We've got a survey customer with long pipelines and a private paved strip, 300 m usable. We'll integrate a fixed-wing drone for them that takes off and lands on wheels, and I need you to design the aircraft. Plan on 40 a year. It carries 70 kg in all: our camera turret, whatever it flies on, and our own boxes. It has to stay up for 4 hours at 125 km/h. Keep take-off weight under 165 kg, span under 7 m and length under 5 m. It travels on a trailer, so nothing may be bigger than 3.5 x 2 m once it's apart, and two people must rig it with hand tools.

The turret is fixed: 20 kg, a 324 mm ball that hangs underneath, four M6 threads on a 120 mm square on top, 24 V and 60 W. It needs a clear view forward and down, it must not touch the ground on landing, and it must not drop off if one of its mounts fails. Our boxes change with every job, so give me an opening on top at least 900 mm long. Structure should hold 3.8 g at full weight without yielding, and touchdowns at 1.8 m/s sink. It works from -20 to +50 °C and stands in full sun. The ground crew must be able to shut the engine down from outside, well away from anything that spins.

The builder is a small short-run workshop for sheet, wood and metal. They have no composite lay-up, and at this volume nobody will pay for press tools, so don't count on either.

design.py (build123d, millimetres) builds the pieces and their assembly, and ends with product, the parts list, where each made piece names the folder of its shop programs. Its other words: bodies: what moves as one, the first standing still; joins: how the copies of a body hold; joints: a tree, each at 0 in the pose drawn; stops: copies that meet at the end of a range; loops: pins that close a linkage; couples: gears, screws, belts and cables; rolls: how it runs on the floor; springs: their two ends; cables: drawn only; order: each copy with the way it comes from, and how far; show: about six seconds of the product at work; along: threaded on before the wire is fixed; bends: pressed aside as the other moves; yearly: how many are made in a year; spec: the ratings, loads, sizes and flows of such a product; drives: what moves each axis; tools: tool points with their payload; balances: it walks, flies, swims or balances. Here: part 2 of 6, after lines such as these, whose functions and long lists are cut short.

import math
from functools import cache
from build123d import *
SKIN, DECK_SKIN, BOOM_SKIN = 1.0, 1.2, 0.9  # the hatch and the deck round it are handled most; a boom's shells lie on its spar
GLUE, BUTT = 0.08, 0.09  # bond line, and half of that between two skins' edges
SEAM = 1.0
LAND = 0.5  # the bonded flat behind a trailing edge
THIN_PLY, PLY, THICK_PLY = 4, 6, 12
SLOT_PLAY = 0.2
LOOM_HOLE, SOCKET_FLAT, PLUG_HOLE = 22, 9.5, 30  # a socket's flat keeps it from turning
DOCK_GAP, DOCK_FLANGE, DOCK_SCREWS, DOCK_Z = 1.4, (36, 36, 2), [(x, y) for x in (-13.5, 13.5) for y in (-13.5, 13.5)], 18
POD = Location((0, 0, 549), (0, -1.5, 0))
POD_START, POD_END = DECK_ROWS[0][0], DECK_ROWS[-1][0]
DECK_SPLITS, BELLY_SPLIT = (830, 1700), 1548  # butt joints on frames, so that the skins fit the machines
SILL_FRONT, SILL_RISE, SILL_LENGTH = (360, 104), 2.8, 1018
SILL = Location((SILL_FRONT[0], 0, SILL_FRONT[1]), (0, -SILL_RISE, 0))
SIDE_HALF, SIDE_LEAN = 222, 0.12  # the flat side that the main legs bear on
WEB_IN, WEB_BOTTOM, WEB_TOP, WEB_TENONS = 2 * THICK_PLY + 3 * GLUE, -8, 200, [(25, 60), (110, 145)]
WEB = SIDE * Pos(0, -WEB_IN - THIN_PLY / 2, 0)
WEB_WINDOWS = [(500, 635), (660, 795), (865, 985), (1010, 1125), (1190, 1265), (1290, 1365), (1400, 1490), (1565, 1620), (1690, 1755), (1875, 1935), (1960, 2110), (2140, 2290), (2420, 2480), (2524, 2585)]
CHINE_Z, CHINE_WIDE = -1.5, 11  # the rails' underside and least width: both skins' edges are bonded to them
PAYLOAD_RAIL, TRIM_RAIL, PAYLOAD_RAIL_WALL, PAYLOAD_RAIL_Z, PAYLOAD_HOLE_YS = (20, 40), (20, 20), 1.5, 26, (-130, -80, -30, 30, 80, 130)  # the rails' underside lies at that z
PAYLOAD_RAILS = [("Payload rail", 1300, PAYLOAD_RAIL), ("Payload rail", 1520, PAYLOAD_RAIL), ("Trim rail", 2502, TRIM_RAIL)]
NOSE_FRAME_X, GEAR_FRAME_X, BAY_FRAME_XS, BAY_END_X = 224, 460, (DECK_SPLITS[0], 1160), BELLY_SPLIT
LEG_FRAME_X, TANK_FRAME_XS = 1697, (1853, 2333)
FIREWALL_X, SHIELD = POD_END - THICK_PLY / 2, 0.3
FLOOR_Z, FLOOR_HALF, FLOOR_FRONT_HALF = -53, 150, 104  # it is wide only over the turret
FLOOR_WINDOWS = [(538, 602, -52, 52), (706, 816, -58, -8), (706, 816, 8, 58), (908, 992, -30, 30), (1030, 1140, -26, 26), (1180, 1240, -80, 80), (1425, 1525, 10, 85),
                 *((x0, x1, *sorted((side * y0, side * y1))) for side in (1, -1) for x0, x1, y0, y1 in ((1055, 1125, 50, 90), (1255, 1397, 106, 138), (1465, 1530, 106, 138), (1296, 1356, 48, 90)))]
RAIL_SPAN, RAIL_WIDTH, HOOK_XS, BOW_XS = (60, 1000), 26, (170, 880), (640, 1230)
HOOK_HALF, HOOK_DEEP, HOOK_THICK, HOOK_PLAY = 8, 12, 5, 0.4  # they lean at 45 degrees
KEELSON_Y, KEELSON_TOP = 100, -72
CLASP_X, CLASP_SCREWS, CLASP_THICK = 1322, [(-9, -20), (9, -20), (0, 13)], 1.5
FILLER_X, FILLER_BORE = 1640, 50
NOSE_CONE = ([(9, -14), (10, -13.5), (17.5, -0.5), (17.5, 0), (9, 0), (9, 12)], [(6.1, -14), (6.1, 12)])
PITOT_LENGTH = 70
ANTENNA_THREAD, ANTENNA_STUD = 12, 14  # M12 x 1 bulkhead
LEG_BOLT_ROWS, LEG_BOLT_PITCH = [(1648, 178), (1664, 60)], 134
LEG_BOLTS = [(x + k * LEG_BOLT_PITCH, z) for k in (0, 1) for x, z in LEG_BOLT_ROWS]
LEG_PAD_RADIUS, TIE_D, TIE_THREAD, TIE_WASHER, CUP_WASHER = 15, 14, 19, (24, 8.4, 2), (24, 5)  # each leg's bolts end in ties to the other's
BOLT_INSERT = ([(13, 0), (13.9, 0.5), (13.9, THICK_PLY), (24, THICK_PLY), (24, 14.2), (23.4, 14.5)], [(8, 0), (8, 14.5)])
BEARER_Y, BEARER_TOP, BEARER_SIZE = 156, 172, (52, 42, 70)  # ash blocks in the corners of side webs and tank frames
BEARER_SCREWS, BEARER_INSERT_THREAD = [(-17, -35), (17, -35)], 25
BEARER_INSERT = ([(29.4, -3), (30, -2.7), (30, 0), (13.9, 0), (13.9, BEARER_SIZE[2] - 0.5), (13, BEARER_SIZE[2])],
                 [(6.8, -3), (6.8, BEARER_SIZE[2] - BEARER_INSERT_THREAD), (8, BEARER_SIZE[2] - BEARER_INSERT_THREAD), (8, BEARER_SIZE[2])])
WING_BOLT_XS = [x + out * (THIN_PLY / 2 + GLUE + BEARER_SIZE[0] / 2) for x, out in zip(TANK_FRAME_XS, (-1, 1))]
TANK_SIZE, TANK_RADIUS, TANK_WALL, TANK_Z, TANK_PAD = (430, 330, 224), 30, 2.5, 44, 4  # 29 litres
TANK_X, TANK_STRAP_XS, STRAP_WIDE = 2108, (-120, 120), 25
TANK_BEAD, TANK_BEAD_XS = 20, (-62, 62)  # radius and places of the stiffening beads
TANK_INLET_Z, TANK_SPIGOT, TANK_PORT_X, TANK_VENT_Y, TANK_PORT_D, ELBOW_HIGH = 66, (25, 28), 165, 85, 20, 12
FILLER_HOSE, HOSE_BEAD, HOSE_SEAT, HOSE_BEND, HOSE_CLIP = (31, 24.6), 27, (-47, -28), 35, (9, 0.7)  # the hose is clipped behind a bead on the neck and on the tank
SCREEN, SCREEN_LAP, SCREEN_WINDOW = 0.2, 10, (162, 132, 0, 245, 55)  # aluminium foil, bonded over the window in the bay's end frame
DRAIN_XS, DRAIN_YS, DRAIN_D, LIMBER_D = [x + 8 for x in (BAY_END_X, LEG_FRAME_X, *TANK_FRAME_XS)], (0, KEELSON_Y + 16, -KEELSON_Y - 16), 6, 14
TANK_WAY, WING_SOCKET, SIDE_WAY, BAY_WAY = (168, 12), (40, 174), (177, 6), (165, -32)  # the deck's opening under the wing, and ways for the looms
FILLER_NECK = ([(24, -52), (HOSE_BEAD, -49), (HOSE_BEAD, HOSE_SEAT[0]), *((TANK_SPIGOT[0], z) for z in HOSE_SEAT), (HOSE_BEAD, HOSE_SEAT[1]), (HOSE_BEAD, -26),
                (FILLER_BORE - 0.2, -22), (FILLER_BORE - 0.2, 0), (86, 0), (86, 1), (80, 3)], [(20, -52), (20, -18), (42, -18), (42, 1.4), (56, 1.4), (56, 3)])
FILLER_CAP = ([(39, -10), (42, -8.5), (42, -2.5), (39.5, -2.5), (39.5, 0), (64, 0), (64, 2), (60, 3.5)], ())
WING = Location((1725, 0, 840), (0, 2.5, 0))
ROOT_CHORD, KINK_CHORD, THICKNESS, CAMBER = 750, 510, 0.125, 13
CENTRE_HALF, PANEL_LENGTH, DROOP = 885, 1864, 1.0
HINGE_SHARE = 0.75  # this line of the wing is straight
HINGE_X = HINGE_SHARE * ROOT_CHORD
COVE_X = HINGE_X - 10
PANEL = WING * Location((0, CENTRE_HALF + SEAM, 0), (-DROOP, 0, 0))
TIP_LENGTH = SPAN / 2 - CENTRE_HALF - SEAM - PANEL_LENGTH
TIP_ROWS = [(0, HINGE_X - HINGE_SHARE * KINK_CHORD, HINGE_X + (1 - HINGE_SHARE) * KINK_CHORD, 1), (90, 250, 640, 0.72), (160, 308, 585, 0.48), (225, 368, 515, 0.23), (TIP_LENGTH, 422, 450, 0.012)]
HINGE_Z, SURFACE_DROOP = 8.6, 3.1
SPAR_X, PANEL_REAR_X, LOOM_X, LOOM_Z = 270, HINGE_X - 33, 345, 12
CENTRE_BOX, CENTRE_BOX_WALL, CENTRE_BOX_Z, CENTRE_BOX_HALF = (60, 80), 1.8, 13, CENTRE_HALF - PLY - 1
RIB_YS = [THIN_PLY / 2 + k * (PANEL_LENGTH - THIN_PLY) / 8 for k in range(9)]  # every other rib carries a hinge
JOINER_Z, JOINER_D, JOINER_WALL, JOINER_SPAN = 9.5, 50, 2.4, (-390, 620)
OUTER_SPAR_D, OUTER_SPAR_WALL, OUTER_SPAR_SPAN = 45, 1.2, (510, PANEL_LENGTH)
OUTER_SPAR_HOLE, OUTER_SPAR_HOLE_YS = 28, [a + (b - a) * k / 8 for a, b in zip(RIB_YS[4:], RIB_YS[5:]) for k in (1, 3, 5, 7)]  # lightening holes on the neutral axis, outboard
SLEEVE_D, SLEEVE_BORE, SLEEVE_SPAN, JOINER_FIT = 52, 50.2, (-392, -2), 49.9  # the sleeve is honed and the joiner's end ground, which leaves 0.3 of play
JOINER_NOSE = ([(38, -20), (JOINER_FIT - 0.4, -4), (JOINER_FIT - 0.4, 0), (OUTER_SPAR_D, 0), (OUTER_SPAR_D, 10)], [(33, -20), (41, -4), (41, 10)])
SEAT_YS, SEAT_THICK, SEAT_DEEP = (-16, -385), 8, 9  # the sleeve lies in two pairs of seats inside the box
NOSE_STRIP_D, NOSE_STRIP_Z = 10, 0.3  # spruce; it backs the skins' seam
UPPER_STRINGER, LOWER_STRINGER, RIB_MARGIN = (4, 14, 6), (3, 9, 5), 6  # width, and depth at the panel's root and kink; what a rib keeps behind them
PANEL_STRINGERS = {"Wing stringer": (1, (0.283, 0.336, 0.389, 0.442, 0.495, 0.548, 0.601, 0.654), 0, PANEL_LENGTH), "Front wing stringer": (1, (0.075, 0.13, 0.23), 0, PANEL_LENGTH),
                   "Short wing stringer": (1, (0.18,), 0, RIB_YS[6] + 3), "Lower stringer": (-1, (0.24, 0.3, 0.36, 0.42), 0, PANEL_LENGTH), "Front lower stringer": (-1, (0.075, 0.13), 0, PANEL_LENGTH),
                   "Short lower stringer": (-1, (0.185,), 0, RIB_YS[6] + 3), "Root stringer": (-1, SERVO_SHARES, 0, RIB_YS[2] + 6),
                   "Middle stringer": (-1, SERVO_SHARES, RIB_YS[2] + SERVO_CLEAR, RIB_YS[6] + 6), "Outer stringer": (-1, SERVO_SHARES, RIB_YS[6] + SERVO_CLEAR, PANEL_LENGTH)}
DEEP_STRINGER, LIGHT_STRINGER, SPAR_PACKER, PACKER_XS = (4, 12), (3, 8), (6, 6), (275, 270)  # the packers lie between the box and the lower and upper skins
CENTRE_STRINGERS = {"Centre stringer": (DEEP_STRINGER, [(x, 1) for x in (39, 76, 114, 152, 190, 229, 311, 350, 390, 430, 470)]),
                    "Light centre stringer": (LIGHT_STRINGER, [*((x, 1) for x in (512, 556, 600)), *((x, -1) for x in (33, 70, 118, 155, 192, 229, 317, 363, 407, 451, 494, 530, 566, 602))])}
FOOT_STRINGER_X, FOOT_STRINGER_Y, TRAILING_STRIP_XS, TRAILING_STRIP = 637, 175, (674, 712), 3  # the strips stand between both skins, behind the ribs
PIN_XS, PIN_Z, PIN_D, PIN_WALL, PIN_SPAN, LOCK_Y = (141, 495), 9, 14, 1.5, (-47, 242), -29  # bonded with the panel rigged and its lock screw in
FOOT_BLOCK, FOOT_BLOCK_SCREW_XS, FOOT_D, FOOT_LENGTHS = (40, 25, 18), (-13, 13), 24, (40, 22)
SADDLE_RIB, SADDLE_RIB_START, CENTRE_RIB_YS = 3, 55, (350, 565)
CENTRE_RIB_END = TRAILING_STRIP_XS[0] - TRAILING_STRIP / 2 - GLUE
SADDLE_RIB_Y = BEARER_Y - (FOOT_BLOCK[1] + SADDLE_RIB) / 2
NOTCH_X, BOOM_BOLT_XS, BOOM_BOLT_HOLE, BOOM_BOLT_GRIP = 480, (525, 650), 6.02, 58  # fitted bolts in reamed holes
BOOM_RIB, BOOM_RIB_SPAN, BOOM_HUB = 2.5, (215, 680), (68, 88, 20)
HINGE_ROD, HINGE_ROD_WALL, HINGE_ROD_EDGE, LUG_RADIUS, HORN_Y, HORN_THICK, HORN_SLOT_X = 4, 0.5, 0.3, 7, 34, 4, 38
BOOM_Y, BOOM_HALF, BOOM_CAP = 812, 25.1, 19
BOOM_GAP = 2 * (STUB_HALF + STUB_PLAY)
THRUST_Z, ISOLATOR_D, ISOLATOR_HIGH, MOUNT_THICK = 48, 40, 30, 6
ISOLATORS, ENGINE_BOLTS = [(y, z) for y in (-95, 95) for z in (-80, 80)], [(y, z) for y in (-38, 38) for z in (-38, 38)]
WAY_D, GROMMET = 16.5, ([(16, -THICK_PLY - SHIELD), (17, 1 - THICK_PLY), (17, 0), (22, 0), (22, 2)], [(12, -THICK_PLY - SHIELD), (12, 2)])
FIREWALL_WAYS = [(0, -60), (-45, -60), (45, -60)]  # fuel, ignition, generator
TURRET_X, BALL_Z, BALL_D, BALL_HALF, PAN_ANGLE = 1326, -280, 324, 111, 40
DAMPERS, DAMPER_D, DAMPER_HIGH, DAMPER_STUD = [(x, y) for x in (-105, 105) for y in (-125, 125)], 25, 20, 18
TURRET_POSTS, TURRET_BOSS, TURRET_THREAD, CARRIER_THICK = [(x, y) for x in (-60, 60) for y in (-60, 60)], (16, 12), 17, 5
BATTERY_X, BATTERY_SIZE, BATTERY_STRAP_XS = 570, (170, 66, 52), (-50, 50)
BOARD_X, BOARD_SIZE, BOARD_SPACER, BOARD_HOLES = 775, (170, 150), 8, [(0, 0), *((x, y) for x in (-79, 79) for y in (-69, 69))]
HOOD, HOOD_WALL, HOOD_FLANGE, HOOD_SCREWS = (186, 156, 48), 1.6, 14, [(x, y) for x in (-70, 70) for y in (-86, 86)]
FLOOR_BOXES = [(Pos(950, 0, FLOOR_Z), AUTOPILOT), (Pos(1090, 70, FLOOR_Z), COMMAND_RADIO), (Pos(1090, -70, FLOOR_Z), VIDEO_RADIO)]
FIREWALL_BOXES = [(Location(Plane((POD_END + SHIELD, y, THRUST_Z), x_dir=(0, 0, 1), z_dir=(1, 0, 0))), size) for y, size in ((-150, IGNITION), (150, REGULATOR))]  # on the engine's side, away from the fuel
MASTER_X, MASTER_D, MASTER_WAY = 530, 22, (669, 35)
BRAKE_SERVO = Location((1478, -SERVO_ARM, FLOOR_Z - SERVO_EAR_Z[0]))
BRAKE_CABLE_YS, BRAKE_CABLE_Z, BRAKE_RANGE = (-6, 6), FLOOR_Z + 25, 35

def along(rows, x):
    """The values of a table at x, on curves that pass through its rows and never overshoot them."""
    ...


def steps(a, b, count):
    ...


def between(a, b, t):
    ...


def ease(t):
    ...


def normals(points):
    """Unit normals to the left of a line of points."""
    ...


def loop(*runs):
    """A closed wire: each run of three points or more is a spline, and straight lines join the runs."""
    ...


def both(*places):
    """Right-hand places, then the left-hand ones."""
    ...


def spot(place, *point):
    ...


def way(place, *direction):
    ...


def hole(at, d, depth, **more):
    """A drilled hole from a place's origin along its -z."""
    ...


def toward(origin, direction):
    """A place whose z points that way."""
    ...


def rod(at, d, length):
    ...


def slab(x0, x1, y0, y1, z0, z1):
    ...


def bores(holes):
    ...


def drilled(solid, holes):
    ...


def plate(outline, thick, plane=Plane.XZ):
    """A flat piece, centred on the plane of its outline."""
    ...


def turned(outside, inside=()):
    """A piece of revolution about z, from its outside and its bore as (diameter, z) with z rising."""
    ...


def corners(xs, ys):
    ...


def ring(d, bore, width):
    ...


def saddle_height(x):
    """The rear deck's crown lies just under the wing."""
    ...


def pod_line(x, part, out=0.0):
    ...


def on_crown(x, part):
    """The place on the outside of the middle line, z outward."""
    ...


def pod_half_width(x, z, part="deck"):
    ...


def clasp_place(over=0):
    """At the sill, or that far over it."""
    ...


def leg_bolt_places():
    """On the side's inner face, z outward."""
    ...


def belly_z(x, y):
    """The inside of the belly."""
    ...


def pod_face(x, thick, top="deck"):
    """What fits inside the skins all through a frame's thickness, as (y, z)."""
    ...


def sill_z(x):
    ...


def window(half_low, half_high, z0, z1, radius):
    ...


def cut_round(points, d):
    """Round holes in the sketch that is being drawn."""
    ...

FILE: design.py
def cut_square(*boxes):
    """Square notches (u0, u1, v0, v1) in the sketch that is being drawn."""
    add([Face(Wire.make_polygon([(u0, v0), (u1, v0), (u1, v1), (u0, v1)])) for u0, u1, v0, v1 in boxes], mode=Mode.SUBTRACT)


def keelson_notches():
    half = PLY / 2 + SLOT_PLAY / 2
    return [(y - half, y + half, -200, KEELSON_TOP + 0.1) for y in (KEELSON_Y, -KEELSON_Y)]


def make_keelson():
    """The pod's lower chord: bonded along the belly, and under both floors."""
    x0, x1, step = BAY_FRAME_XS[1] + THIN_PLY / 2 + GLUE, POD_END - THICK_PLY - GLUE, BAY_END_X - THIN_PLY / 2 - 0.1
    bay, tank, drop = FLOOR_Z - PLY - GLUE, TANK_Z - TANK_SIZE[2] / 2 - TANK_PAD - THIN_PLY - GLUE, TANK_FRAME_XS[0] + THIN_PLY / 2
    bottom = [(x, belly_z(x, KEELSON_Y + PLY / 2) + GLUE) for x in steps(x0, x1, 30)]
    top = [(x1, tank), (drop, tank), (drop, KEELSON_TOP), (step, KEELSON_TOP), (step, bay), (x0, bay)]
    with BuildSketch() as keelson:
        add(Face(loop(bottom, *([p] for p in top))))
        cut_round([(x, (belly_z(x, KEELSON_Y) + top_z) / 2) for a, b, count, top_z in ((x0 + 30, step - 30, 8, bay), (TANK_FRAME_XS[1] + 35, x1 - 35, 6, tank)) for x in steps(a, b, count)], 20)
        cut_square(*((TANK_X + x - STRAP_WIDE / 2 - 1, TANK_X + x + STRAP_WIDE / 2 + 1, tank - 2, 0) for x in TANK_STRAP_XS))
    return plate(keelson.sketch, PLY)


def web_y(z, face):
    """y of the right side web's outer (1) or inner (-1) face at that height, with its bond line."""
    return SIDE_HALF - SIDE_LEAN * z - (WEB_IN + THIN_PLY / 2 - face * (THIN_PLY / 2 + GLUE)) * math.hypot(1, SIDE_LEAN)


def web_z(z, face):
    """How far up the web that height lies, on that face."""
    return spot(WEB.inverse(), 0, web_y(z, face), z)[2]


def web_step():
    """The height at which the frames carry the webs."""
    return spot(WEB, 0, -THIN_PLY / 2, WEB_BOTTOM)[2] - GLUE


def cut_sides(points):
    """An opening on both sides of the frame that is being drawn."""
    add([Face(Wire.make_polygon([(side * y, z) for y, z in points[::side]])) for side in (1, -1)], mode=Mode.SUBTRACT)


def web_way():
    """What a rear frame leaves free, so that the web drops onto its side."""
    return [(web_y(web_step(), -1), web_step()), (300, web_step()), (300, 400), (web_y(400, -1), 400)]


def web_top():
    """Its upper edge: under the sill rail, past the legs, and under the wing."""
    end = SILL_FRONT[0] + RAIL_SPAN[1]
    sill = [(x, web_z(sill_z(x) - PLY - 0.1, 1)) for x in (GEAR_FRAME_X - THIN_PLY / 2, end)]
    return [*sill, (end + 70, WEB_TOP), (DECK_SPLITS[1], WEB_TOP), *((x, web_z(saddle_height(x) - 11, 1)) for x in (1860, 2000, 2200, 2400, POD_END - THICK_PLY - GLUE))]


def bearer_place(x):
    """The top of a wing bearer, on its bolt's axis."""
    return Pos(x, BEARER_Y, BEARER_TOP)


def bearer_screw_places(x):
    """On the web's outer face, z outward."""
    return [WEB * Location((x + dx, THIN_PLY / 2, web_z(BEARER_TOP + dz, -1)), (-90, 0, 0)) for dx, dz in BEARER_SCREWS]


def make_side_web():
    top, face, rise = web_top(), POD_END - THICK_PLY - GLUE, web_z(CHINE_Z + PLY + GLUE, -1)
    bottom = [(top[0][0], WEB_BOTTOM), (TANK_FRAME_XS[1] + 12, WEB_BOTTOM), (TANK_FRAME_XS[1] + 72, rise), (face, rise)]
    tenons = [p for z0, z1 in WEB_TENONS for p in ((face, z0), (POD_END - 0.1, z0), (POD_END - 0.1, z1), (face, z1))]
    rails = [(x - wide / 2 - GLUE, x + wide / 2 + GLUE, web_z(PAYLOAD_RAIL_Z - GLUE, 1), web_z(PAYLOAD_RAIL_Z + high + GLUE, -1)) for _, x, (wide, high) in PAYLOAD_RAILS]
    with BuildSketch() as girder:
        Polygon(*bottom, *tenons, *top[::-1], align=None)
        for x0, x1 in WEB_WINDOWS:
            flange = 24 if x1 < BAY_FRAME_XS[1] else 58 if BAY_END_X < x1 < TANK_X - 150 else 32
            z0, z1 = max([flange + 2, *(high + 16 for a, b, _, high in rails if x0 - 10 < b and a < x1 + 10)]), min(along(top, x)[0] for x in (x0, x1)) - flange
            add(Pos((x0 + x1) / 2, 0) * window((x1 - x0) / 2, (x1 - x0) / 2, z0, z1, min(x1 - x0, z1 - z0) / 2 - 2), mode=Mode.SUBTRACT)
        cut_square(*rails)
        cut_round(LEG_BOLTS, 8.2)
        cut_round([spot(WEB.inverse() * at, 0, 0, 0)[::2] for x in WING_BOLT_XS for at in bearer_screw_places(x)], 4.5)
    return plate(girder.sketch, THIN_PLY)


def chine_edge(x):
    """As far out as a chine rail fits between the deck and the belly."""
    deck = pod_half_width(x, CHINE_Z + PLY, "deck" if x < DECK_SPLITS[1] else "saddle")
    return min(deck, pod_half_width(x, -CHINE_Z, "belly")) - GLUE


def make_chine_rail():
    """It backs the seam, and is the lower flange of the side web."""
    x0, x1, flange = NOSE_FRAME_X + THIN_PLY / 2 + GLUE, POD_END - THICK_PLY - GLUE, web_y(CHINE_Z, 1)
    edge, inner = (lambda a, b, count, inset=0: [(x, chine_edge(x) - inset) for x in steps(a, b, count)]), TANK_FRAME_XS[1] + 40
    slot = THIN_PLY / 2 + SLOT_PLAY / 2
    with BuildSketch() as rail:
        add(Face(loop(edge(x0, GEAR_FRAME_X - 30, 8, CHINE_WIDE + 1), [(GEAR_FRAME_X - 12, flange)], [(inner, flange)], edge(inner + 40, x1, 6, CHINE_WIDE), edge(x1, x0, 80))))
        cut_square(*((x - slot, x + slot, 100, chine_edge(x) - CHINE_WIDE) for x in (GEAR_FRAME_X, *BAY_FRAME_XS)))
        for a, b in WEB_WINDOWS[:5]:
            add(Face(loop([(a, flange + 10)], [(b, flange + 10)], edge(b, a, 4, CHINE_WIDE))), mode=Mode.SUBTRACT)
    return plate(rail.sketch, PLY, Plane.XY)


def make_nose_frame():
    with BuildSketch() as frame:
        add(pod_face(NOSE_FRAME_X, THIN_PLY))
        add(window(100, 50, 10, 135, 30), mode=Mode.SUBTRACT)
        cut_square(*cheek_mortises(0))
    return plate(frame.sketch, THIN_PLY)


def make_bay_frame(x):
    """A U that carries the floor and the sill rails; the side webs stand inside its arms."""
    top, low, step = sill_z(x - THIN_PLY / 2) - PLY - GLUE, FLOOR_Z - PLY if x > GEAR_FRAME_X else -20, web_step()
    with BuildSketch() as frame:
        add(pod_face(x, THIN_PLY))
        cut_square((-400, 400, top, 500))
        cut_sides([(-1, low), (174, low), (186, step), (web_y(step, 1), step), (web_y(top, 1), top), (-1, top)])
        notch = chine_edge(x) - CHINE_WIDE - 0.1
        cut_sides([(notch, CHINE_Z - 0.1), (400, CHINE_Z - 0.1), (400, CHINE_Z + PLY + 0.1), (notch, CHINE_Z + PLY + 0.1)])
        cut_round([(y, -82) for y in (-50, 0, 50)], LOOM_HOLE)
        if x == GEAR_FRAME_X:
            cut_square(*cheek_mortises(1))
        if x == BAY_FRAME_XS[0]:
            cut_round([p for z in (36, 84) for p in pair(((web_y(z, 1) + pod_half_width(x, z)) / 2, z))], 34)
    return plate(frame.sketch, THIN_PLY)


def pair(point):
    return [(side * point[0], point[1]) for side in (1, -1)]


def make_bay_end_frame():
    """With its screen, a closed bulkhead; the looms are potted in its holes with fuel-proof sealant."""
    step, under = web_step(), CHINE_Z - GLUE
    with BuildSketch() as frame:
        add(pod_face(BAY_END_X, THIN_PLY))
        cut_sides([(web_y(step, -1), step), (web_y(step, 1), step), (web_y(under, 1), under), (300, under), (300, 400), (web_y(400, -1), 400)])
        add(window(*SCREEN_WINDOW), mode=Mode.SUBTRACT)
        cut_round([(y, BRAKE_CABLE_Z) for y in BRAKE_CABLE_YS], 6.2)
        cut_round(pair(BAY_WAY), LOOM_HOLE)
        cut_square(*keelson_notches())
    return plate(frame.sketch, THIN_PLY)


def make_vapour_screen():
    low, high, z0, z1, radius = SCREEN_WINDOW
    return plate(window(low + SCREEN_LAP, high + SCREEN_LAP, z0 - SCREEN_LAP, z1 + SCREEN_LAP, radius + SCREEN_LAP), SCREEN)


def make_bulkhead_cheek():
    """It closes that bulkhead between a side web and the deck."""
    low, top = CHINE_Z + PLY + GLUE, spot(WEB, 0, THIN_PLY / 2, WEB_TOP)[2] + GLUE
    with BuildSketch() as cheek:
        add(pod_face(BAY_END_X, THIN_PLY))
        Polygon((web_y(low, 1), low), (300, low), (300, 400), (web_y(400, -1) + GLUE, 400), (web_y(top, -1) + GLUE, top), (web_y(top, 1), top), align=None, mode=Mode.INTERSECT)
    return plate(cheek.sketch, THIN_PLY)


def cut_limbers(x):
    cut_round([(y, belly_z(x, y)) for y in DRAIN_YS], LIMBER_D)


def make_leg_frame():
    with BuildSketch() as frame:
        add(pod_face(LEG_FRAME_X, THIN_PLY))
        cut_sides(web_way())
        add(window(168, 132, -50, 245, 55), mode=Mode.SUBTRACT)
        cut_limbers(LEG_FRAME_X)
        cut_square(*keelson_notches())
    return plate(frame.sketch, THIN_PLY)


def saddle_bow_x():
    return LEG_FRAME_X + THIN_PLY + GLUE


def make_saddle_bow():
    """On the leg frame's back, under the rear deck's front edge."""
    with BuildSketch() as bow:
        add(pod_face(saddle_bow_x(), THIN_PLY, "saddle"))
        cut_sides(web_way())
        cut_square((-300, 300, -200, 160))
        add(window(138, 130, 130, saddle_height(saddle_bow_x()) - 14, 25), mode=Mode.SUBTRACT)
    return plate(bow.sketch, THIN_PLY)


def make_tank_frame(k):
    hose_z = TANK_Z + TANK_SIZE[2] / 2 + ELBOW_HIGH
    with BuildSketch() as frame:
        add(pod_face(TANK_FRAME_XS[k], THIN_PLY / 2, "saddle"))
        cut_sides(web_way())
        add(window(156, 120, -55, 146, 40), mode=Mode.SUBTRACT)
        cut_round(pair(SIDE_WAY), LOOM_HOLE)
        cut_limbers(TANK_FRAME_XS[k])
        cut_round([(0 if k else TANK_VENT_Y, hose_z)], 14)
        if k == 0:
            add([socket_hole(0, 0).rotate(Axis.Z, 90).translate(p) for p in pair(WING_SOCKET)], mode=Mode.SUBTRACT)
        cut_square(*keelson_notches())
    return plate(frame.sketch, THIN_PLY)


def firewall_outline(mount_hole, screw_hole):
    with BuildSketch() as wall:
        add(pod_face(FIREWALL_X, THICK_PLY, "saddle"))
        cut_round([(y, THRUST_Z + z) for y, z in ISOLATORS], mount_hole)
        cut_round(FIREWALL_WAYS, WAY_D)
        cut_round([spot(at, x, y, 0)[1:] for at, size in FIREWALL_BOXES for x, y in box_screws(size)], screw_hole)
    return wall.sketch


def make_firewall():
    """The side webs' tenons lie in its edges; the shield closes its windows."""
    inner = -THIN_PLY / 2 - GLUE
    with BuildSketch() as wall:
        add(firewall_outline(14, 2.4))
        add(window(68, 62, THRUST_Z - 75, THRUST_Z + 90, 35), mode=Mode.SUBTRACT)
        cut_round(pair((120, -78)), 46)
        with Locations((0, -94)):
            SlotOverall(130, 20, mode=Mode.SUBTRACT)
        for z0, z1 in WEB_TENONS:
            cut_sides([spot(WEB, 0, y, z)[1:] for y, z in ((inner, z0 - 0.1), (30, z0 - 0.1), (30, z1 + 0.1), (inner, z1 + 0.1))])
    return plate(wall.sketch, THICK_PLY)


def make_heat_shield():
    return plate(firewall_outline(10, 4), SHIELD)


def make_bolt_insert():
    return turned(*BOLT_INSERT)


def make_leg_pad():
    """Two of them fill the gap from the skin to the side web, behind each row of a leg's bolts."""
    with BuildSketch() as pad:
        add(hinge_lug(0, LEG_BOLT_PITCH, 0, LEG_PAD_RADIUS))
        cut_round([(0, 0), (LEG_BOLT_PITCH, 0)], 8.2)
        with Locations((LEG_BOLT_PITCH / 2, 0)):
            SlotOverall(LEG_BOLT_PITCH - 44, 16, mode=Mode.SUBTRACT)
    return plate(pad.sketch, THICK_PLY)


def tie_ends(k):
    """Where a leg's bolt enters the upper (0) or lower (1) tie, z outward."""
    return both(leg_bolt_places()[k] * Pos(0, 0, -WEB_IN - THIN_PLY - TIE_WASHER[2]))


def tie_place(k):
    x, _, z = spot(tie_ends(k)[0], 0, 0, -TIE_THREAD / 2)
    return Pos(x, 0, z)


def tie_holes(k):
    return [hole(tie_place(k).inverse() * at, 6.8, TIE_THREAD, tap=8) for at in tie_ends(k)]


def make_cross_tie(k):
    with BuildPart() as tie:
        add(make_tube(TIE_D, 0, (-SIDE_HALF, SIDE_HALF)))
        for at in tie_ends(k):
            split(bisect_by=Plane(tie_place(k).inverse() * at), keep=Keep.BOTTOM)
    return drilled(tie.part, tie_holes(k))


def bearer_block_place(x):
    """In the middle of the block, z along its grain and the web."""
    return WEB * Pos(x, -THIN_PLY / 2 - GLUE - BEARER_SIZE[1] / 2, web_z(BEARER_TOP - BEARER_SIZE[2] / 2, -1) + SIDE_LEAN * BEARER_SIZE[1] / 2)


def bearer_holes():
    x = WING_BOLT_XS[0]
    screws = [hole(at * Pos(0, 0, -THIN_PLY), 3, 23) for at in bearer_screw_places(x)]
    return [{**h, "at": bearer_block_place(x).inverse() * h["at"]} for h in (hole(bearer_place(x), 14, BEARER_SIZE[2] + 6), *screws)]


def make_wing_bearer():
    """Its ends are cut level, so that the wing's foot and the insert's flange bear on end grain."""
    long, wide, high = BEARER_SIZE
    half = high / 2 * math.hypot(1, SIDE_LEAN)
    with BuildSketch() as side:
        Polygon(*[(y, z - SIDE_LEAN * y) for y, z in ((-wide / 2, -half), (wide / 2, -half), (wide / 2, half), (-wide / 2, half))], align=None)
    return drilled(plate(side.sketch, long, Plane.YZ), bearer_holes())


def make_bearer_insert():
    return turned(*BEARER_INSERT)


def payload_rail_holes(size):
    """For the M6 bolts or strap eyes that hold a load; none lies in the middle, where the moment is greatest."""
    return [hole(Pos(0, y, size[1] / 2), 6.6, size[1] + 4) for y in PAYLOAD_HOLE_YS]


def make_payload_rail(size):
    length = 2 * math.ceil(web_y(PAYLOAD_RAIL_Z, 1) + 1)
    return drilled(plate(box_outline(size, PAYLOAD_RAIL_WALL), length), payload_rail_holes(size))


def make_bay_floor():
    x0, x1 = GEAR_FRAME_X + THIN_PLY / 2, BAY_END_X - THIN_PLY / 2
    with BuildSketch() as deck:
        edge = [(x0, FLOOR_FRONT_HALF), (BAY_FRAME_XS[1] - 40, FLOOR_FRONT_HALF), (BAY_FRAME_XS[1] - 10, FLOOR_HALF), (x1, FLOOR_HALF)]
        Polygon(*((x, -y) for x, y in edge), *edge[::-1], align=None)
        cut_square(*((BATTERY_X + x - 14, BATTERY_X + x + 14, y - 3, y + 3) for x, y in corners(BATTERY_STRAP_XS, (BATTERY_SIZE[1] + 2, -BATTERY_SIZE[1] - 2))))
        cut_round([spot(at, x, y, 0)[:2] for at, size in FLOOR_BOXES for x, y in box_screws(size)], 2.4)
        cut_round([(BOARD_X + x, y) for x, y in BOARD_HOLES], 2)
        cut_round([(TURRET_X + x, y) for x, y in DAMPERS], 6.6)
        cut_round([(BOARD_X + x, y) for x, y in HOOD_SCREWS], 2.4)
        cut_round([(TURRET_X + x, y) for x, y in TURRET_POSTS], 28)
        cut_round([(TURRET_X, 0)], 60)
        cut_round([(MASTER_WAY[0], side * MASTER_WAY[1]) for side in (1, -1)], 24)
        add([Pos((x0 + x1) / 2, 0) * window((x1 - x0) / 2, (x1 - x0) / 2, y0, y1, 15) for x0, x1, y0, y1 in FLOOR_WINDOWS], mode=Mode.SUBTRACT)
        add(servo_window(Pos(0, 0, -FLOOR_Z) * BRAKE_SERVO), mode=Mode.SUBTRACT)
    return plate(deck.sketch, PLY, Plane.XY)


def rail_edge(z):
    """The inside of the right wall at that height over the sill, in the sill's frame."""
    points = [spot(SILL, x, 0, z) for x in steps(*RAIL_SPAN, 30)]
    return [(x, pod_half_width(p[0], p[2]) - 0.12) for x, p in zip(steps(*RAIL_SPAN, 30), points)]


def hook_points():
    return [(x, along(rail_edge(PLY), x)[0] - RAIL_WIDTH / 2) for x in HOOK_XS]


def make_rail(top, play, lead):
    """lead: how much further forward the sill rail's slots reach, for the hooks' leaning tongues. That rail is also the side web's upper flange."""
    edge, half = rail_edge(top), HOOK_THICK / 2 + play
    inside = [(x, y - RAIL_WIDTH) for x, y in edge]
    flange = lambda x: web_y(spot(SILL, x, 0, -PLY)[2], -1)
    with BuildSketch() as rail:
        add(Face(loop(inside, edge[::-1])))
        if lead:
            xs = steps(GEAR_FRAME_X - SILL_FRONT[0] + 20, RAIL_SPAN[1], 6)
            Polygon(*((x, flange(x)) for x in (xs[0], xs[-1])), *((x, along(edge, x)[0] - 6) for x in xs[::-1]), align=None)
            for a, b in zip(xs[1:5], xs[2:6]):
                add(Face(loop([(a + 15, flange(a) + 12)], [(b - 15, flange(b) + 12)], [(x, along(edge, x)[0] - 14) for x in steps(b - 15, a + 15, 4)])), mode=Mode.SUBTRACT)
        cut_square(*((x - HOOK_HALF - lead - play, x + HOOK_HALF + play, y - half, y + half) for x, y in hook_points()))
    return plate(rail.sketch, PLY)


def make_hatch_hook():
    """The hatch goes on forward and down; with the clasps stopping it aft, it can't lift."""
    with BuildSketch() as hook:
        Polygon((HOOK_HALF, PLY), (-HOOK_HALF, PLY), (-HOOK_HALF, 0), (-HOOK_HALF - HOOK_DEEP, -HOOK_DEEP), (HOOK_HALF - HOOK_DEEP, -HOOK_DEEP), (HOOK_HALF, 0), align=None)
        fillet(hook.vertices().group_by(Axis.Y)[0], 1.5)
    return plate(hook.sketch, HOOK_THICK)


def make_hatch_bow(x):
    low = sill_z(x + THIN_PLY / 2) + PLY + GLUE
    with BuildSketch() as bow:
        add(pod_face(x, THIN_PLY))
        add(Face(loop([p[1:] for p in pod_line(x, "deck", -24)])), mode=Mode.SUBTRACT)
        cut_square((-400, 400, -200, low))
    return plate(bow.sketch, THIN_PLY)


def clasp_pad_places():
    """The deck's pad, then the hatch's."""
    return [clasp_place(over) * Location((0, 0, -DECK_SKIN - gap - PLY / 2), (90, 0, 0)) for over, gap in ((-19.8, 0.2), (15.8, 0.24))]


def make_clasp_pad(upper):
    with BuildSketch() as pad:
        RectangleRounded(44, 16 if upper else 22, 3)
        cut_round([(0, 16 - CLASP_SCREWS[2][1])] if upper else [(x, 0) for x, _ in CLASP_SCREWS[:2]], 3.4 if upper else 2.4)
    return plate(pad.sketch, PLY)


def make_hatch_clasp():
    with BuildSketch() as clasp:
        Polygon((-16, -27), (16, -27), (16, -14), (8, -6), (8, 21), (-8, 21), (-8, -6), (-16, -14), align=None)
        fillet(clasp.vertices(), 5)
        cut_round(CLASP_SCREWS, 3.8)
    return plate(clasp.sketch, CLASP_THICK, Plane.XY)


def make_nose_cone():
    return turned(*NOSE_CONE)


def make_pitot():
    return turned([(4, -PITOT_LENGTH - POD_START), (6, 6 - PITOT_LENGTH - POD_START), (6, 40)], [(2, -PITOT_LENGTH - POD_START), (2, 40)])


def make_antenna(d, length):
    """A rod with an end cap, or a puck with a waisted foot."""
    foot, stud = max(0.8 * d, 16), [(ANTENNA_THREAD, -ANTENNA_STUD), (ANTENNA_THREAD, 0)]
    if length > 100:
        return turned([*stud, (foot, 0), (foot, 16), (d, 18), (d, length - 18), (d + 1.5, length - 18), (d + 1.5, length - d / 5), (0.6 * d, length)])
    return turned([*stud, (d, 0), (d, 5), (d - 3, 6), (d - 3, 12), (d, 13), (d, length - 2), (d - 4, length)])

# ---------------------------------------------------------------- fuel system
def make_filler_neck():
    return turned(*FILLER_NECK)


def cap_holes():
    """For a pin key."""
    return [hole(Pos(x, 0, 3.5), 5, 5) for x in (-14, 14)]


def make_filler_cap():
    return drilled(turned(*FILLER_CAP), cap_holes())


def tank_body(inset=0):
    with BuildPart() as body:
        Box(*(v - 2 * inset for v in TANK_SIZE))
        fillet(body.edges(), TANK_RADIUS - inset)
        beads = corners(TANK_BEAD_XS, (TANK_SIZE[2] / 2 + TANK_BEAD - 5, 5 - TANK_BEAD - TANK_SIZE[2] / 2))
        add([rod(toward((x, -TANK_SIZE[1] / 2, z), (0, 1, 0)), 2 * (TANK_BEAD + inset), TANK_SIZE[1]) for x, z in beads], mode=Mode.SUBTRACT)
        add(rod(tank_ports()[0] * Pos(0, 0, -TANK_SPIGOT[1] - 5), TANK_SPIGOT[0] - 2 * inset, TANK_SPIGOT[1] + 5 - inset))
        if not inset:
            add(tank_ports()[0] * turned([(TANK_SPIGOT[0] - 1, -7), (HOSE_BEAD, -5.5), (HOSE_BEAD, -3.5), (TANK_SPIGOT[0] - 1, -0.5)]).solid())
    return body.part


def tank_ports():
    """The end of the moulded spigot that the filler hose is clamped on, then the vent and the outlet, with x along their hoses."""
    crown = TANK_SIZE[2] / 2
    return [toward((-TANK_SIZE[0] / 2 - TANK_SPIGOT[1], 0, TANK_INLET_Z), (-1, 0, 0)), Location((-TANK_PORT_X, TANK_VENT_Y, crown), (0, 0, 180)), Pos(TANK_PORT_X, 0, crown)]


def tank_holes():
    return [hole(at, d, 3 * TANK_WALL) for at, d in zip(tank_ports(), (19, TANK_PORT_D, TANK_PORT_D))]


def make_fuel_tank():
    with BuildPart() as tank:
        add(tank_body())
        add(tank_body(TANK_WALL), mode=Mode.SUBTRACT)
        add(bores(tank_holes()), mode=Mode.SUBTRACT)
    return tank.part


def make_tank_fitting(d, hose):
    """Its rubber shank is squeezed an eighth in a hole of d."""
    return turned([(d - 1, -8), (d + 1.2, -5), (d + 1.2, 0), (d + 8, 0), (d + 8, 4), (hose, 4), (hose, 22)], [(hose - 3, -8), (hose - 3, 22)])


def make_tank_elbow():
    """A barb for 8 mm hose inside the tank and one outside."""
    d = TANK_PORT_D
    with BuildPart() as elbow:
        add(turned([(8, -24), (8, -8), (d - 1, -8), (d + 1.2, -5), (d + 1.2, 0), (d + 8, 0), (d + 8, 4), (13, 4), (13, ELBOW_HIGH + 6)]))
        add(rod(along_x(0, 0, ELBOW_HIGH), 8, 28))
        add([rod(Pos(0, 0, -24), 5, 24 + ELBOW_HIGH + 3), rod(along_x(0, 0, ELBOW_HIGH), 5, 28)], mode=Mode.SUBTRACT)
    return elbow.part


def make_tank_vent():
    """Its side ports lie just under the tank's roof. Its float shuts at 28.4 litres, so that fuel rises in the filler neck; a bleed hole goes on venting the litre of air above."""
    d = TANK_PORT_D
    with BuildPart() as vent:
        add(turned([(d - 3, -20), (d - 3, -4.5), (d + 1.2, -3.5), (d + 1.2, 0), (d + 8, 0), (d + 8, 4), (13, 4), (13, ELBOW_HIGH + 6)]))
        add(rod(along_x(0, 0, ELBOW_HIGH), 8, 28))
        add([rod(Pos(0, 0, -20), 5, 20 + ELBOW_HIGH + 3), rod(along_x(0, 0, ELBOW_HIGH), 5, 28), rod(along_x(-d, 0, -6.5), 3.5, 2 * d)], mode=Mode.SUBTRACT)
    return vent.part


def hose_ends():
    """The ends of the neck's and the tank's spigots, in the pod's frame, z into the hose."""
    return [on_crown(FILLER_X, "deck") * Pos(0, 0, FILLER_NECK[0][0][1]) * OVER, Pos(TANK_X, 0, TANK_Z) * tank_ports()[0]]


def make_filler_hose():
    """Its bore is a little under the spigots, so that it grips both."""
    neck, tank = hose_ends()
    with BuildPart() as hose:
        with BuildLine():
            FilletPolyline(spot(neck, 0, 0, -22), spot(neck, 0, 0, 19), spot(tank, 0, 0, 95), spot(tank, 0, 0, -22), radius=HOSE_BEND)
        with BuildSketch(Plane(neck * Pos(0, 0, -22))):
            Circle(FILLER_HOSE[0] / 2)
            Circle(FILLER_HOSE[1] / 2, mode=Mode.SUBTRACT)
        sweep()
    return hose.part


def make_hose_clip():
    (wide, thick), r = HOSE_CLIP, FILLER_HOSE[0] / 2 - 0.3
    with BuildPart() as clip:
        add([ring(2 * (r + thick), 2 * r, wide), slab(-7, 7, r + 0.1, r + 8, 0, wide), rod(along_x(7, r + 4.5, wide / 2), 7, 5)])
    return clip.part


def make_tank_floor():
    with BuildSketch() as floor:
        Rectangle(TANK_FRAME_XS[1] - TANK_FRAME_XS[0] - THIN_PLY - 2 * GLUE, 270)
        with Locations(*((x, 0) for x in (-190, -48, 48, 190))):
            RectangleRounded(70, 176, 20, mode=Mode.SUBTRACT)
    return plate(floor.sketch, THIN_PLY, Plane.XY)


def make_tank_pad():
    with BuildSketch() as pad:
        RectangleRounded(360, 260, 10)
    return plate(pad.sketch, TANK_PAD, Plane.XY)


def make_strap(wide, high, radius):
    with BuildSketch() as band:
        RectangleRounded(wide + 2.6, high + 2.6, radius + 1.3)
        with Locations((0, high / 2 + 3)):
            RectangleRounded(40, 5, 2)
        RectangleRounded(wide + 0.2, high + 0.2, radius + 0.1, mode=Mode.SUBTRACT)
    return plate(band.sketch, STRAP_WIDE, Plane.YZ)


# ---------------------------------------------------------------- wing skins
def naca(f):
    """Half thickness of the four-digit section at the share f of its chord, for a thickness of 1."""
    return 5 * (0.2969 * math.sqrt(f) - 0.126 * f - 0.3516 * f ** 2 + 0.2843 * f ** 3 - 0.1036 * f ** 4)


def camber(f):
    return CAMBER * (1 - ((f - 0.4) / (0.4 if f < 0.4 else 0.6)) ** 2)


def wing_station(y):
    """Leading edge, chord and thickness at y along the outer panel; before it lies the straight centre wing, beyond it the tip."""
    if y > PANEL_LENGTH:
        nose, tail, share = along(TIP_ROWS, y - PANEL_LENGTH)
        return nose, tail - nose, share * THICKNESS * KINK_CHORD, share
    chord = between(ROOT_CHORD, KINK_CHORD, max(y, 0) / PANEL_LENGTH)
    return HINGE_X - HINGE_SHARE * chord, chord, THICKNESS * chord, 1


def wing_height(y, x, side):
    """z of the inside of the upper (1) or lower (-1) skin."""
    nose, chord, thick, share = wing_station(y)
    f = min(max((x - nose) / chord, 0), 1)
    return share * camber(f) + side * thick * naca(f)


def thickened(line, out, sweep=0.0):
    """A half section moved out by that much; its nose stays on the chord."""
    moved = [(p[0] + n[0] * out * math.hypot(1, sweep * n[0]), p[1] + n[1] * out) for p, n in zip(line, normals(line))]
    return [(line[0][0] - out * math.hypot(1, sweep), 0), *moved[1:-1], (line[-1][0], line[-1][1] + out / normals(line)[-1][1])]


def foil(y, side, out=0.0, end=None):
    """One side of the wing's section from the leading edge to end, as (x, distance from the chord)."""
    nose, chord = wing_station(y)[:2]
    xs = [between(nose, end or nose + chord, t * t * (2 - t) / 2 + t * t / 2) for t in steps(0, 1, 24)]
    sweep = (wing_station(y + 0.5)[0] - nose) / 0.5
    return thickened([(x, side * wing_height(y, x, side)) for x in xs], out, sweep)


def half_section(inner, outer, closed, land=SKIN):
    """The runs round a skin's section; a closed one turns down at its trailing edge to meet the other half."""
    x = inner[-1][0] + land
    return [[*outer[:-1], (x, outer[-1][1] - 0.3)], [(x, 0)], inner[::-1]] if closed else [outer, inner[::-1]]


def wing_section(y, side, end=None, land=SKIN):
    runs = half_section(foil(y, side, 0, end), foil(y, side, SKIN, end), end is None, land)
    return loop(*([(x, y, side * max(z, BUTT)) for x, z in run] for run in runs))


def wing_prism(y0, y1, under=GLUE):
    """The centre wing's outside, with a bond line."""
    upper, lower = ([(x, y0, side * z) for x, z in foil(0, side, SKIN + gap)] for side, gap in ((1, GLUE), (-1, under)))
    return Solid.extrude(Face(loop(upper[::-1], lower)), (0, y1 - y0, 0))


def boom_notch():
    with BuildSketch() as notch:
        with Locations((NOTCH_X + 200, BOOM_Y)):
            RectangleRounded(400, BOOM_GAP, 6.5)
    return notch.sketch


def foot_block_places():
    """The middles of the blocks that the wing bolts go through, in the wing's frame: z along the bolt."""
    return [WING.inverse() * POD * Pos(x, BEARER_Y, BEARER_TOP + length + FOOT_BLOCK[2] / 2) for x, length in zip(WING_BOLT_XS, FOOT_LENGTHS)]


def centre_holes(side):
    x, y, d = (PIN_XS[0], CENTRE_HALF + SEAM + LOCK_Y + 0.8, 11.5) if side > 0 else (LOOM_X, 40, 28)
    holes = [hole(Location((x, y, wing_height(0, x, side) + 8 * side), (90 - 90 * side, 0, 0)), d, 16)]
    for at in foot_block_places():
        reach = wing_height(0, at.position.X, side) - at.position.Z + 9 * side
        holes.append(hole(at * Location((0, 0, reach), (90 - 90 * side, 0, 0)), 16 if side > 0 else FOOT_D + 1, 18))
    return holes


def make_centre_skin(side):
    with BuildPart() as skin:
        extrude(Pos(0, BUTT, 0) * Face(wing_section(0, side, land=LAND)), amount=CENTRE_HALF - BUTT, dir=(0, 1, 0))
        extrude(boom_notch(), amount=100, both=True, mode=Mode.SUBTRACT)
        add(bores(centre_holes(side)), mode=Mode.SUBTRACT)
    return skin.part


def panel_skin(side, y0, y1):
    return Solid.make_loft([wing_section(y, side, COVE_X) for y in (y0, y1)], True)


def make_panel_upper_skin():
    with BuildPart() as skin:
        add(panel_skin(1, 0, PANEL_LENGTH))
    return skin.part


def bay_span(bay):
    return (0, RIB_YS[4] - BUTT) if bay == 0 else (RIB_YS[4] + BUTT, PANEL_LENGTH)


def make_panel_lower_skin(bay):
    """Under the flap's bay (0) or the aileron's (1): in two lengths to fit the router"""
    with BuildPart() as skin:
        add(panel_skin(-1, *bay_span(bay)))
        add(servo_opening(wing_hatch(bay)), mode=Mode.SUBTRACT)
    return skin.part


def tip_stations():
    return [between(PANEL_LENGTH + 2 * BUTT, PANEL_LENGTH + TIP_LENGTH, between(t, ease(t), 0.8)) for t in steps(0, 1, 14)]


def make_tip_skin(side):
    with BuildPart() as skin:
        add(Solid.make_loft([wing_section(y, side, land=0.6 * LAND) for y in tip_stations()]))
    return skin.part


# ---------------------------------------------------------------- wing structure
def rib_face(y, end):
    upper, lower = ([(x, side * z) for x, z in foil(y, side, -GLUE, end)] for side in (1, -1))
    return Face(loop(upper[::-1], lower))


def stringer_place(y0, x0, y1, x1, side):
    """The middle of a stringer's bonded edge on the upper (1) or lower (-1) skin, between two places: x along it, z out of the wing."""
    a, b = (Vector(x, y, wing_height(y, x, side)) for x, y in ((x0, y0), (x1, y1)))
    x, y, _ = (a + b) / 2
    up = Vector(2, 0, wing_height(y, x + 1, side) - wing_height(y, x - 1, side)).cross(b - a)
    return Location(Plane((a + b) / 2, x_dir=b - a, z_dir=up * side)) * Pos(0, 0, -GLUE)


def chord_x(y, share):
    return wing_station(y)[0] + share * wing_station(y)[1]


def stringer_size(y, side):
    """Width and depth of the outer panel's stringers there."""
    wide, root, kink = UPPER_STRINGER if side > 0 else LOWER_STRINGER
    return wide, between(root, kink, y / PANEL_LENGTH)


def panel_stringers(name):
    side, shares, y0, y1 = PANEL_STRINGERS[name]
    return [stringer_place(y0, chord_x(y0, share), y1, chord_x(y1, share), side) for share in shares]


def make_panel_stringer(name):
    side, shares, y0, y1 = PANEL_STRINGERS[name]
    half = math.floor(math.hypot(y1 - y0, chord_x(y1, shares[-1]) - chord_x(y0, shares[-1])) - 0.5) / 2
    (wide, first), (_, last) = stringer_size(y0, side), stringer_size(y1, side)
    with BuildSketch() as stringer:
        Polygon((-half, -first), (half, -last), (half, 0), (-half, 0), align=None)
    return plate(stringer.sketch, wide)


def centre_stringer(x, side, y=0):
    return Pos(0, y + 0.5, 0) * stringer_place(-1, x, 0, x, side)


def centre_stringer_half():
    return boom_rib_ys()[0] - BOOM_RIB


def make_centre_stringer(size, length):
    with BuildPart() as stringer:
        Box(length, *size, align=(Align.CENTER, Align.CENTER, Align.MAX))
    return stringer.part


def trailing_strip(k):
    """Its section, and the place of its middle."""
    x = TRAILING_STRIP_XS[k]
    low, high = (rear_edge(0, x, side, TRAILING_STRIP) for side in (-1, 1))
    return (TRAILING_STRIP, round(high - low, 1)), Pos(x, 0, (low + high) / 2)


def packer_spans():
    """From rib to rib, on one side."""
    ribs = [(0, THIN_PLY), (SADDLE_RIB_Y, SADDLE_RIB), *((y, THIN_PLY) for y in CENTRE_RIB_YS), (boom_rib_ys()[0], BOOM_HUB[2])]
    return [(a + t / 2, b - u / 2) for (a, t), (b, u) in zip(ribs, ribs[1:])]


def packer_length(k):
    """For the bay next to the middle (0), or for the others (1)."""
    return math.floor(min(b - a for a, b in (packer_spans()[1:] if k else packer_spans()[:1])) - 1)


def stringer_notch(at, size, y, thick):
    """Where a stringer of that width and depth crosses a rib of that thickness at y."""
    dx, dy, dz = way(at, 1, 0, 0)
    seat, half = at * Pos((y - at.position.Y) / dy, 0, 0), size[0] / 2 + GLUE + abs(dx) * thick / 2
    low = -size[1] - GLUE - abs(dz) * thick / 2
    return Face(Wire.make_polygon([spot(seat, 0, u, v)[::2] for u, v in ((half, low), (-half, low), (-half, 20), (half, 20))]))


def panel_notches(y):
    return [stringer_notch(at, stringer_size(y, side), y, THIN_PLY) for name, (side, _, y0, y1) in PANEL_STRINGERS.items() if y0 < y < y1 for at in panel_stringers(name)]


def centre_notches(thick):
    return [stringer_notch(centre_stringer(x, side), size, 0, thick) for size, rows in CENTRE_STRINGERS.values() for x, side in rows]


def make_strip(size, length):
    with BuildPart() as strip:
        Box(size[0], length, size[1])
    return strip.part


def nose_strip_place(y0, y1):
    """The middle of the round strip behind the leading edge's seam, y along it."""
    a, b = (Vector(wing_station(y)[0], y, NOSE_STRIP_Z) for y in (y0, y1))
    return Location(Plane((a + b) / 2, x_dir=(b - a).cross(Vector(0, 0, 1)), z_dir=(0, 0, 1))) * Pos(NOSE_STRIP_D / 2 + GLUE, 0, 0)


def cut_nose(y, play):
    """The seat for that strip, in the rib that is being drawn."""
    x = wing_station(y)[0] + NOSE_STRIP_D / 2 + GLUE
    cut_square((-10, x, -100, 100))
    cut_round([(x, NOSE_STRIP_Z)], NOSE_STRIP_D + play)


def socket_hole(x, z):
    with BuildSketch() as opening:
        with Locations((x, z)):
            Circle(LOOM_HOLE / 2)
        cut_square((x + SOCKET_FLAT, x + LOOM_HOLE, z - LOOM_HOLE, z + LOOM_HOLE))
    return opening.sketch


def lightening(y, x0, x1, margins=(14, 14)):
    """A rib's window, with those margins below and above."""
    with BuildSketch() as opening:
        Polygon(*[(x, wing_height(y, x, side) - margins[side > 0] * side) for x, side in ((x0, -1), (x1, -1), (x1, 1), (x0, 1))], align=None)
        fillet(opening.vertices(), 5)
    return opening.sketch


def hinge_lug(x0, x, z, radius):
    with BuildSketch() as lug:
        with Locations(((x0 + x) / 2, z)):
            SlotCenterToCenter(x - x0, 2 * radius)
    return lug.sketch


def make_panel_rib(k):
    """Threaded on the spar."""
    y, hinged = RIB_YS[k] + THIN_PLY / 2, k % 2 == 0
    nose, slot = wing_station(y)[0], THIN_PLY / 2 + SLOT_PLAY / 2
    with BuildSketch() as rib:
        add(rib_face(y, PANEL_REAR_X + (6 if hinged else -slot)))
        if hinged:
            add(hinge_lug(PANEL_REAR_X, HINGE_X, HINGE_Z, LUG_RADIUS))
            cut_round([(HINGE_X, HINGE_Z)], HINGE_ROD + 0.1)
            cut_square((PANEL_REAR_X - slot, PANEL_REAR_X + slot, -100, HINGE_Z + 0.1))
        cut_nose(y, 0.2)
        add(panel_notches(RIB_YS[k]), mode=Mode.SUBTRACT)
        cut_round([(SPAR_X, JOINER_Z)], (JOINER_D if y < JOINER_SPAN[1] else OUTER_SPAR_D) + 0.2)
        cut_round([(LOOM_X, LOOM_Z)], LOOM_HOLE if k else PLUG_HOLE)
        if k == 0:
            cut_round([(LOOM_X + x, LOOM_Z + z) for x, z in DOCK_SCREWS], 2)
        if y < PIN_SPAN[1]:
            cut_round([(x, PIN_Z) for x in PIN_XS], PIN_D + 0.2)
        spans = [(nose + 45, 120), (162, 226)] if k < 2 else [(nose + 45, 230)] if k < 6 else []
        add([lightening(y, *span, [stringer_size(y, side)[1] + RIB_MARGIN for side in (-1, 1)]) for span in [*spans, (375, 470)]], mode=Mode.SUBTRACT)
    return plate(rib.sketch, THIN_PLY)


def make_tip_rib():
    y = PANEL_LENGTH + 0.1 + THIN_PLY
    with BuildSketch() as rib:
        add(rib_face(y, 650))
        add([lightening(y, 230, 350), lightening(y, 370, 500)], mode=Mode.SUBTRACT)
    return plate(rib.sketch, THIN_PLY)


def web(lower, upper, thick, slots, slot_z, windows):
    """A spar's web from its two edges as (y, z), slotted from above for the ribs, given as (y, thickness)."""
    with BuildSketch() as outline:
        Polygon(*lower, *upper[::-1], align=None)
        cut_square(*((y - rib / 2 - SLOT_PLAY / 2, y + rib / 2 + SLOT_PLAY / 2, slot_z - 0.1, 100) for y, rib in slots))
        with Locations(*windows):
            SlotOverall(44, 22, mode=Mode.SUBTRACT)
    return plate(outline.sketch, thick)


def bay_thirds(ribs):
    """Three places for lightening holes between each two ribs."""
    return [between(a, b, t) for a, b in zip(ribs, ribs[1:]) for t in (0.2, 0.5, 0.8)]


def rear_edge(y, x, side, thick):
    return wing_height(y, x + thick / 2, side) - side * GLUE


def make_panel_rear_spar():
    lower, upper = ([(y, rear_edge(y, PANEL_REAR_X, side, THIN_PLY)) for y in steps(0, PANEL_LENGTH, 2)] for side in (-1, 1))
    return web(lower, upper, THIN_PLY, [(y, THIN_PLY) for y in RIB_YS[::2]], HINGE_Z, [(y, HINGE_Z + 1.5) for y in bay_thirds(RIB_YS)])


def boom_rib_ys():
    return [BOOM_Y + side * (BOOM_GAP + BOOM_RIB) / 2 for side in (-1, 1)]


def box_outline(size, wall):
    """A box section with its corners rounded as drawn tube has them."""
    with BuildSketch() as outline:
        RectangleRounded(*size, 2 * wall)
        RectangleRounded(size[0] - 2 * wall, size[1] - 2 * wall, wall, mode=Mode.SUBTRACT)
    return outline.sketch


def make_centre_spar():
    return plate(box_outline(CENTRE_BOX, CENTRE_BOX_WALL), 2 * CENTRE_BOX_HALF)


def seat_place(k):
    """On the sleeve's axis, square to the box."""
    return WING * Pos(spot(WING.inverse() * PANEL, SPAR_X, SEAT_YS[k], JOINER_Z))


def make_sleeve_seat(k):
    """The thick (0) or thin (1) seat: over and under the sleeve's outer end, and the other way round at its inner end."""
    wide, high = (size - 2 * (CENTRE_BOX_WALL + GLUE) for size in CENTRE_BOX)
    top = high / 2 + CENTRE_BOX_Z - spot(WING.inverse() * seat_place(k), 0, 0, 0)[2]
    with BuildSketch() as seat:
        with Locations((0, top - high / 2)):
            RectangleRounded(wide, high, CENTRE_BOX_WALL + 0.2)
        cut_square((-wide, wide, -high, SLEEVE_D / 2 - SEAT_DEEP))
        cut_round([(0, 0)], SLEEVE_D + 0.2)
    return plate(seat.sketch, SEAT_THICK)


def outer_spar_holes():
    return [hole(along_x(OUTER_SPAR_D / 2, y), OUTER_SPAR_HOLE, OUTER_SPAR_D + 10) for y in OUTER_SPAR_HOLE_YS]


def make_outer_spar():
    return drilled(make_tube(OUTER_SPAR_D, OUTER_SPAR_WALL, OUTER_SPAR_SPAN), outer_spar_holes())


def make_joiner_sleeve():
    return make_tube(SLEEVE_D, (SLEEVE_D - SLEEVE_BORE) / 2, SLEEVE_SPAN)


def make_wing_joiner():
    with BuildPart() as joiner:
        add(make_tube(JOINER_D, JOINER_WALL, (0, JOINER_SPAN[1])))
        add(make_tube(JOINER_FIT, JOINER_WALL - (JOINER_D - JOINER_FIT) / 2, (JOINER_SPAN[0], 0)))
    return joiner.part


def make_joiner_nose():
    return turned(*JOINER_NOSE)


def boom_bolts():
    return [(x, camber(x / ROOT_CHORD)) for x in BOOM_BOLT_XS]


def risen(y, z):
    """The height, at y in the centre wing, of a line that runs along the drooping outer panel at z."""
    return z + (CENTRE_HALF + SEAM - y) * math.tan(math.radians(DROOP))


def centre_rib_face(x0, x1):
    """It is threaded on the box, whose corners key it."""
    with BuildSketch() as rib:
        add(rib_face(0, x1))
        cut_square((-10, x0, -100, 100))
        with Locations((SPAR_X, CENTRE_BOX_Z)):
            RectangleRounded(CENTRE_BOX[0] + 2 * GLUE, CENTRE_BOX[1] + 2 * GLUE, 2 * CENTRE_BOX_WALL, mode=Mode.SUBTRACT)
        cut_round([(LOOM_X, LOOM_Z)], LOOM_HOLE)
    return rib.sketch


def make_centre_rib():
    margins = LIGHT_STRINGER[1] + RIB_MARGIN, DEEP_STRINGER[1] + RIB_MARGIN
    with BuildSketch() as rib:
        add(centre_rib_face(1, CENTRE_RIB_END))
        cut_nose(0, 2 * GLUE)
        add(centre_notches(THIN_PLY), mode=Mode.SUBTRACT)
        add([stringer_notch(centre_stringer(FOOT_STRINGER_X, side), LIGHT_STRINGER, 0, THIN_PLY) for side in (1, -1)], mode=Mode.SUBTRACT)
        add([lightening(0, *span, margins) for span in ((45, 115), (130, 215), (372, 470), (485, 560))], mode=Mode.SUBTRACT)
    return plate(rib.sketch, THIN_PLY)


def foot_screw_places(at):
    """On the saddle rib's inner face, z inboard."""
    return [at * toward((x, -FOOT_BLOCK[1] / 2 - SADDLE_RIB, 0), (0, -1, 0)) for x in FOOT_BLOCK_SCREW_XS]


def make_saddle_rib():
    """The pod hangs on it."""
    with BuildSketch() as rib:
        add(centre_rib_face(SADDLE_RIB_START, CENTRE_RIB_END))
        add(centre_notches(SADDLE_RIB), mode=Mode.SUBTRACT)
        cut_round([spot(place, 0, 0, 0)[::2] for at in foot_block_places() for place in foot_screw_places(at)], 5.1)
        for x, d in ((138, 24), (182, 42), (402, 36), (452, 30), (502, 22)):
            cut_round([(x, camber(x / ROOT_CHORD))], d)
    return plate(rib.sketch, SADDLE_RIB)


def foot_block_holes():
    taps = [hole(at * Pos(0, 0, -SADDLE_RIB), 4.2, FOOT_BLOCK[1] + 3, tap=5) for at in foot_screw_places(Location())]
    return [hole(Pos(0, 0, FOOT_BLOCK[2] / 2), 8.2, FOOT_BLOCK[2] + 4), *taps]


def make_foot_block():
    with BuildPart() as block:
        Box(*FOOT_BLOCK)
    return drilled(block.part, foot_block_holes())


def boom_rib_outline(k):
    """The inner (0) or outer (1) plate that a boom is bolted between."""
    with BuildSketch() as rib:
        add(centre_rib_face(*BOOM_RIB_SPAN))
        add(lightening(0, 372, 425), mode=Mode.SUBTRACT)
        cut_round([(455, camber(455 / ROOT_CHORD))], 26)
        if k:
            cut_round([(PIN_XS[1], risen(boom_rib_ys()[k], PIN_Z))], PIN_D + 1)
    return rib.sketch


def boom_hub_outline():
    with BuildSketch() as hub:
        with Locations((SPAR_X, CENTRE_BOX_Z)):
            RectangleRounded(*BOOM_HUB[:2], 7.5)
            RectangleRounded(CENTRE_BOX[0] + 2 * GLUE, CENTRE_BOX[1] + 2 * GLUE, 2 * CENTRE_BOX_WALL, mode=Mode.SUBTRACT)
    return hub.sketch


def boom_rib_holes():
    return side_holes(boom_bolts(), BOOM_RIB / 2, 5.8, BOOM_RIB + 5, ream=BOOM_BOLT_HOLE)


def make_boom_rib(k):
    with BuildPart() as rib:
        extrude(Plane.XZ * boom_rib_outline(k), amount=BOOM_RIB / 2, both=True)
        extrude(Plane.XZ * boom_hub_outline(), amount=BOOM_HUB[2] / 2, both=True)
        add(bores(boom_rib_holes()), mode=Mode.SUBTRACT)
    return rib.part


def make_socket_plate():
    """It stands between the boom ribs, and carries the socket that a boom's plug meets. x is up."""
    with BuildSketch() as wall:
        with Locations((-5, 0)):
            Rectangle(42, BOOM_GAP - 2 * GLUE)
        add(socket_hole(0, 0), mode=Mode.SUBTRACT)
    return plate(wall.sketch, THIN_PLY, Plane.XY)
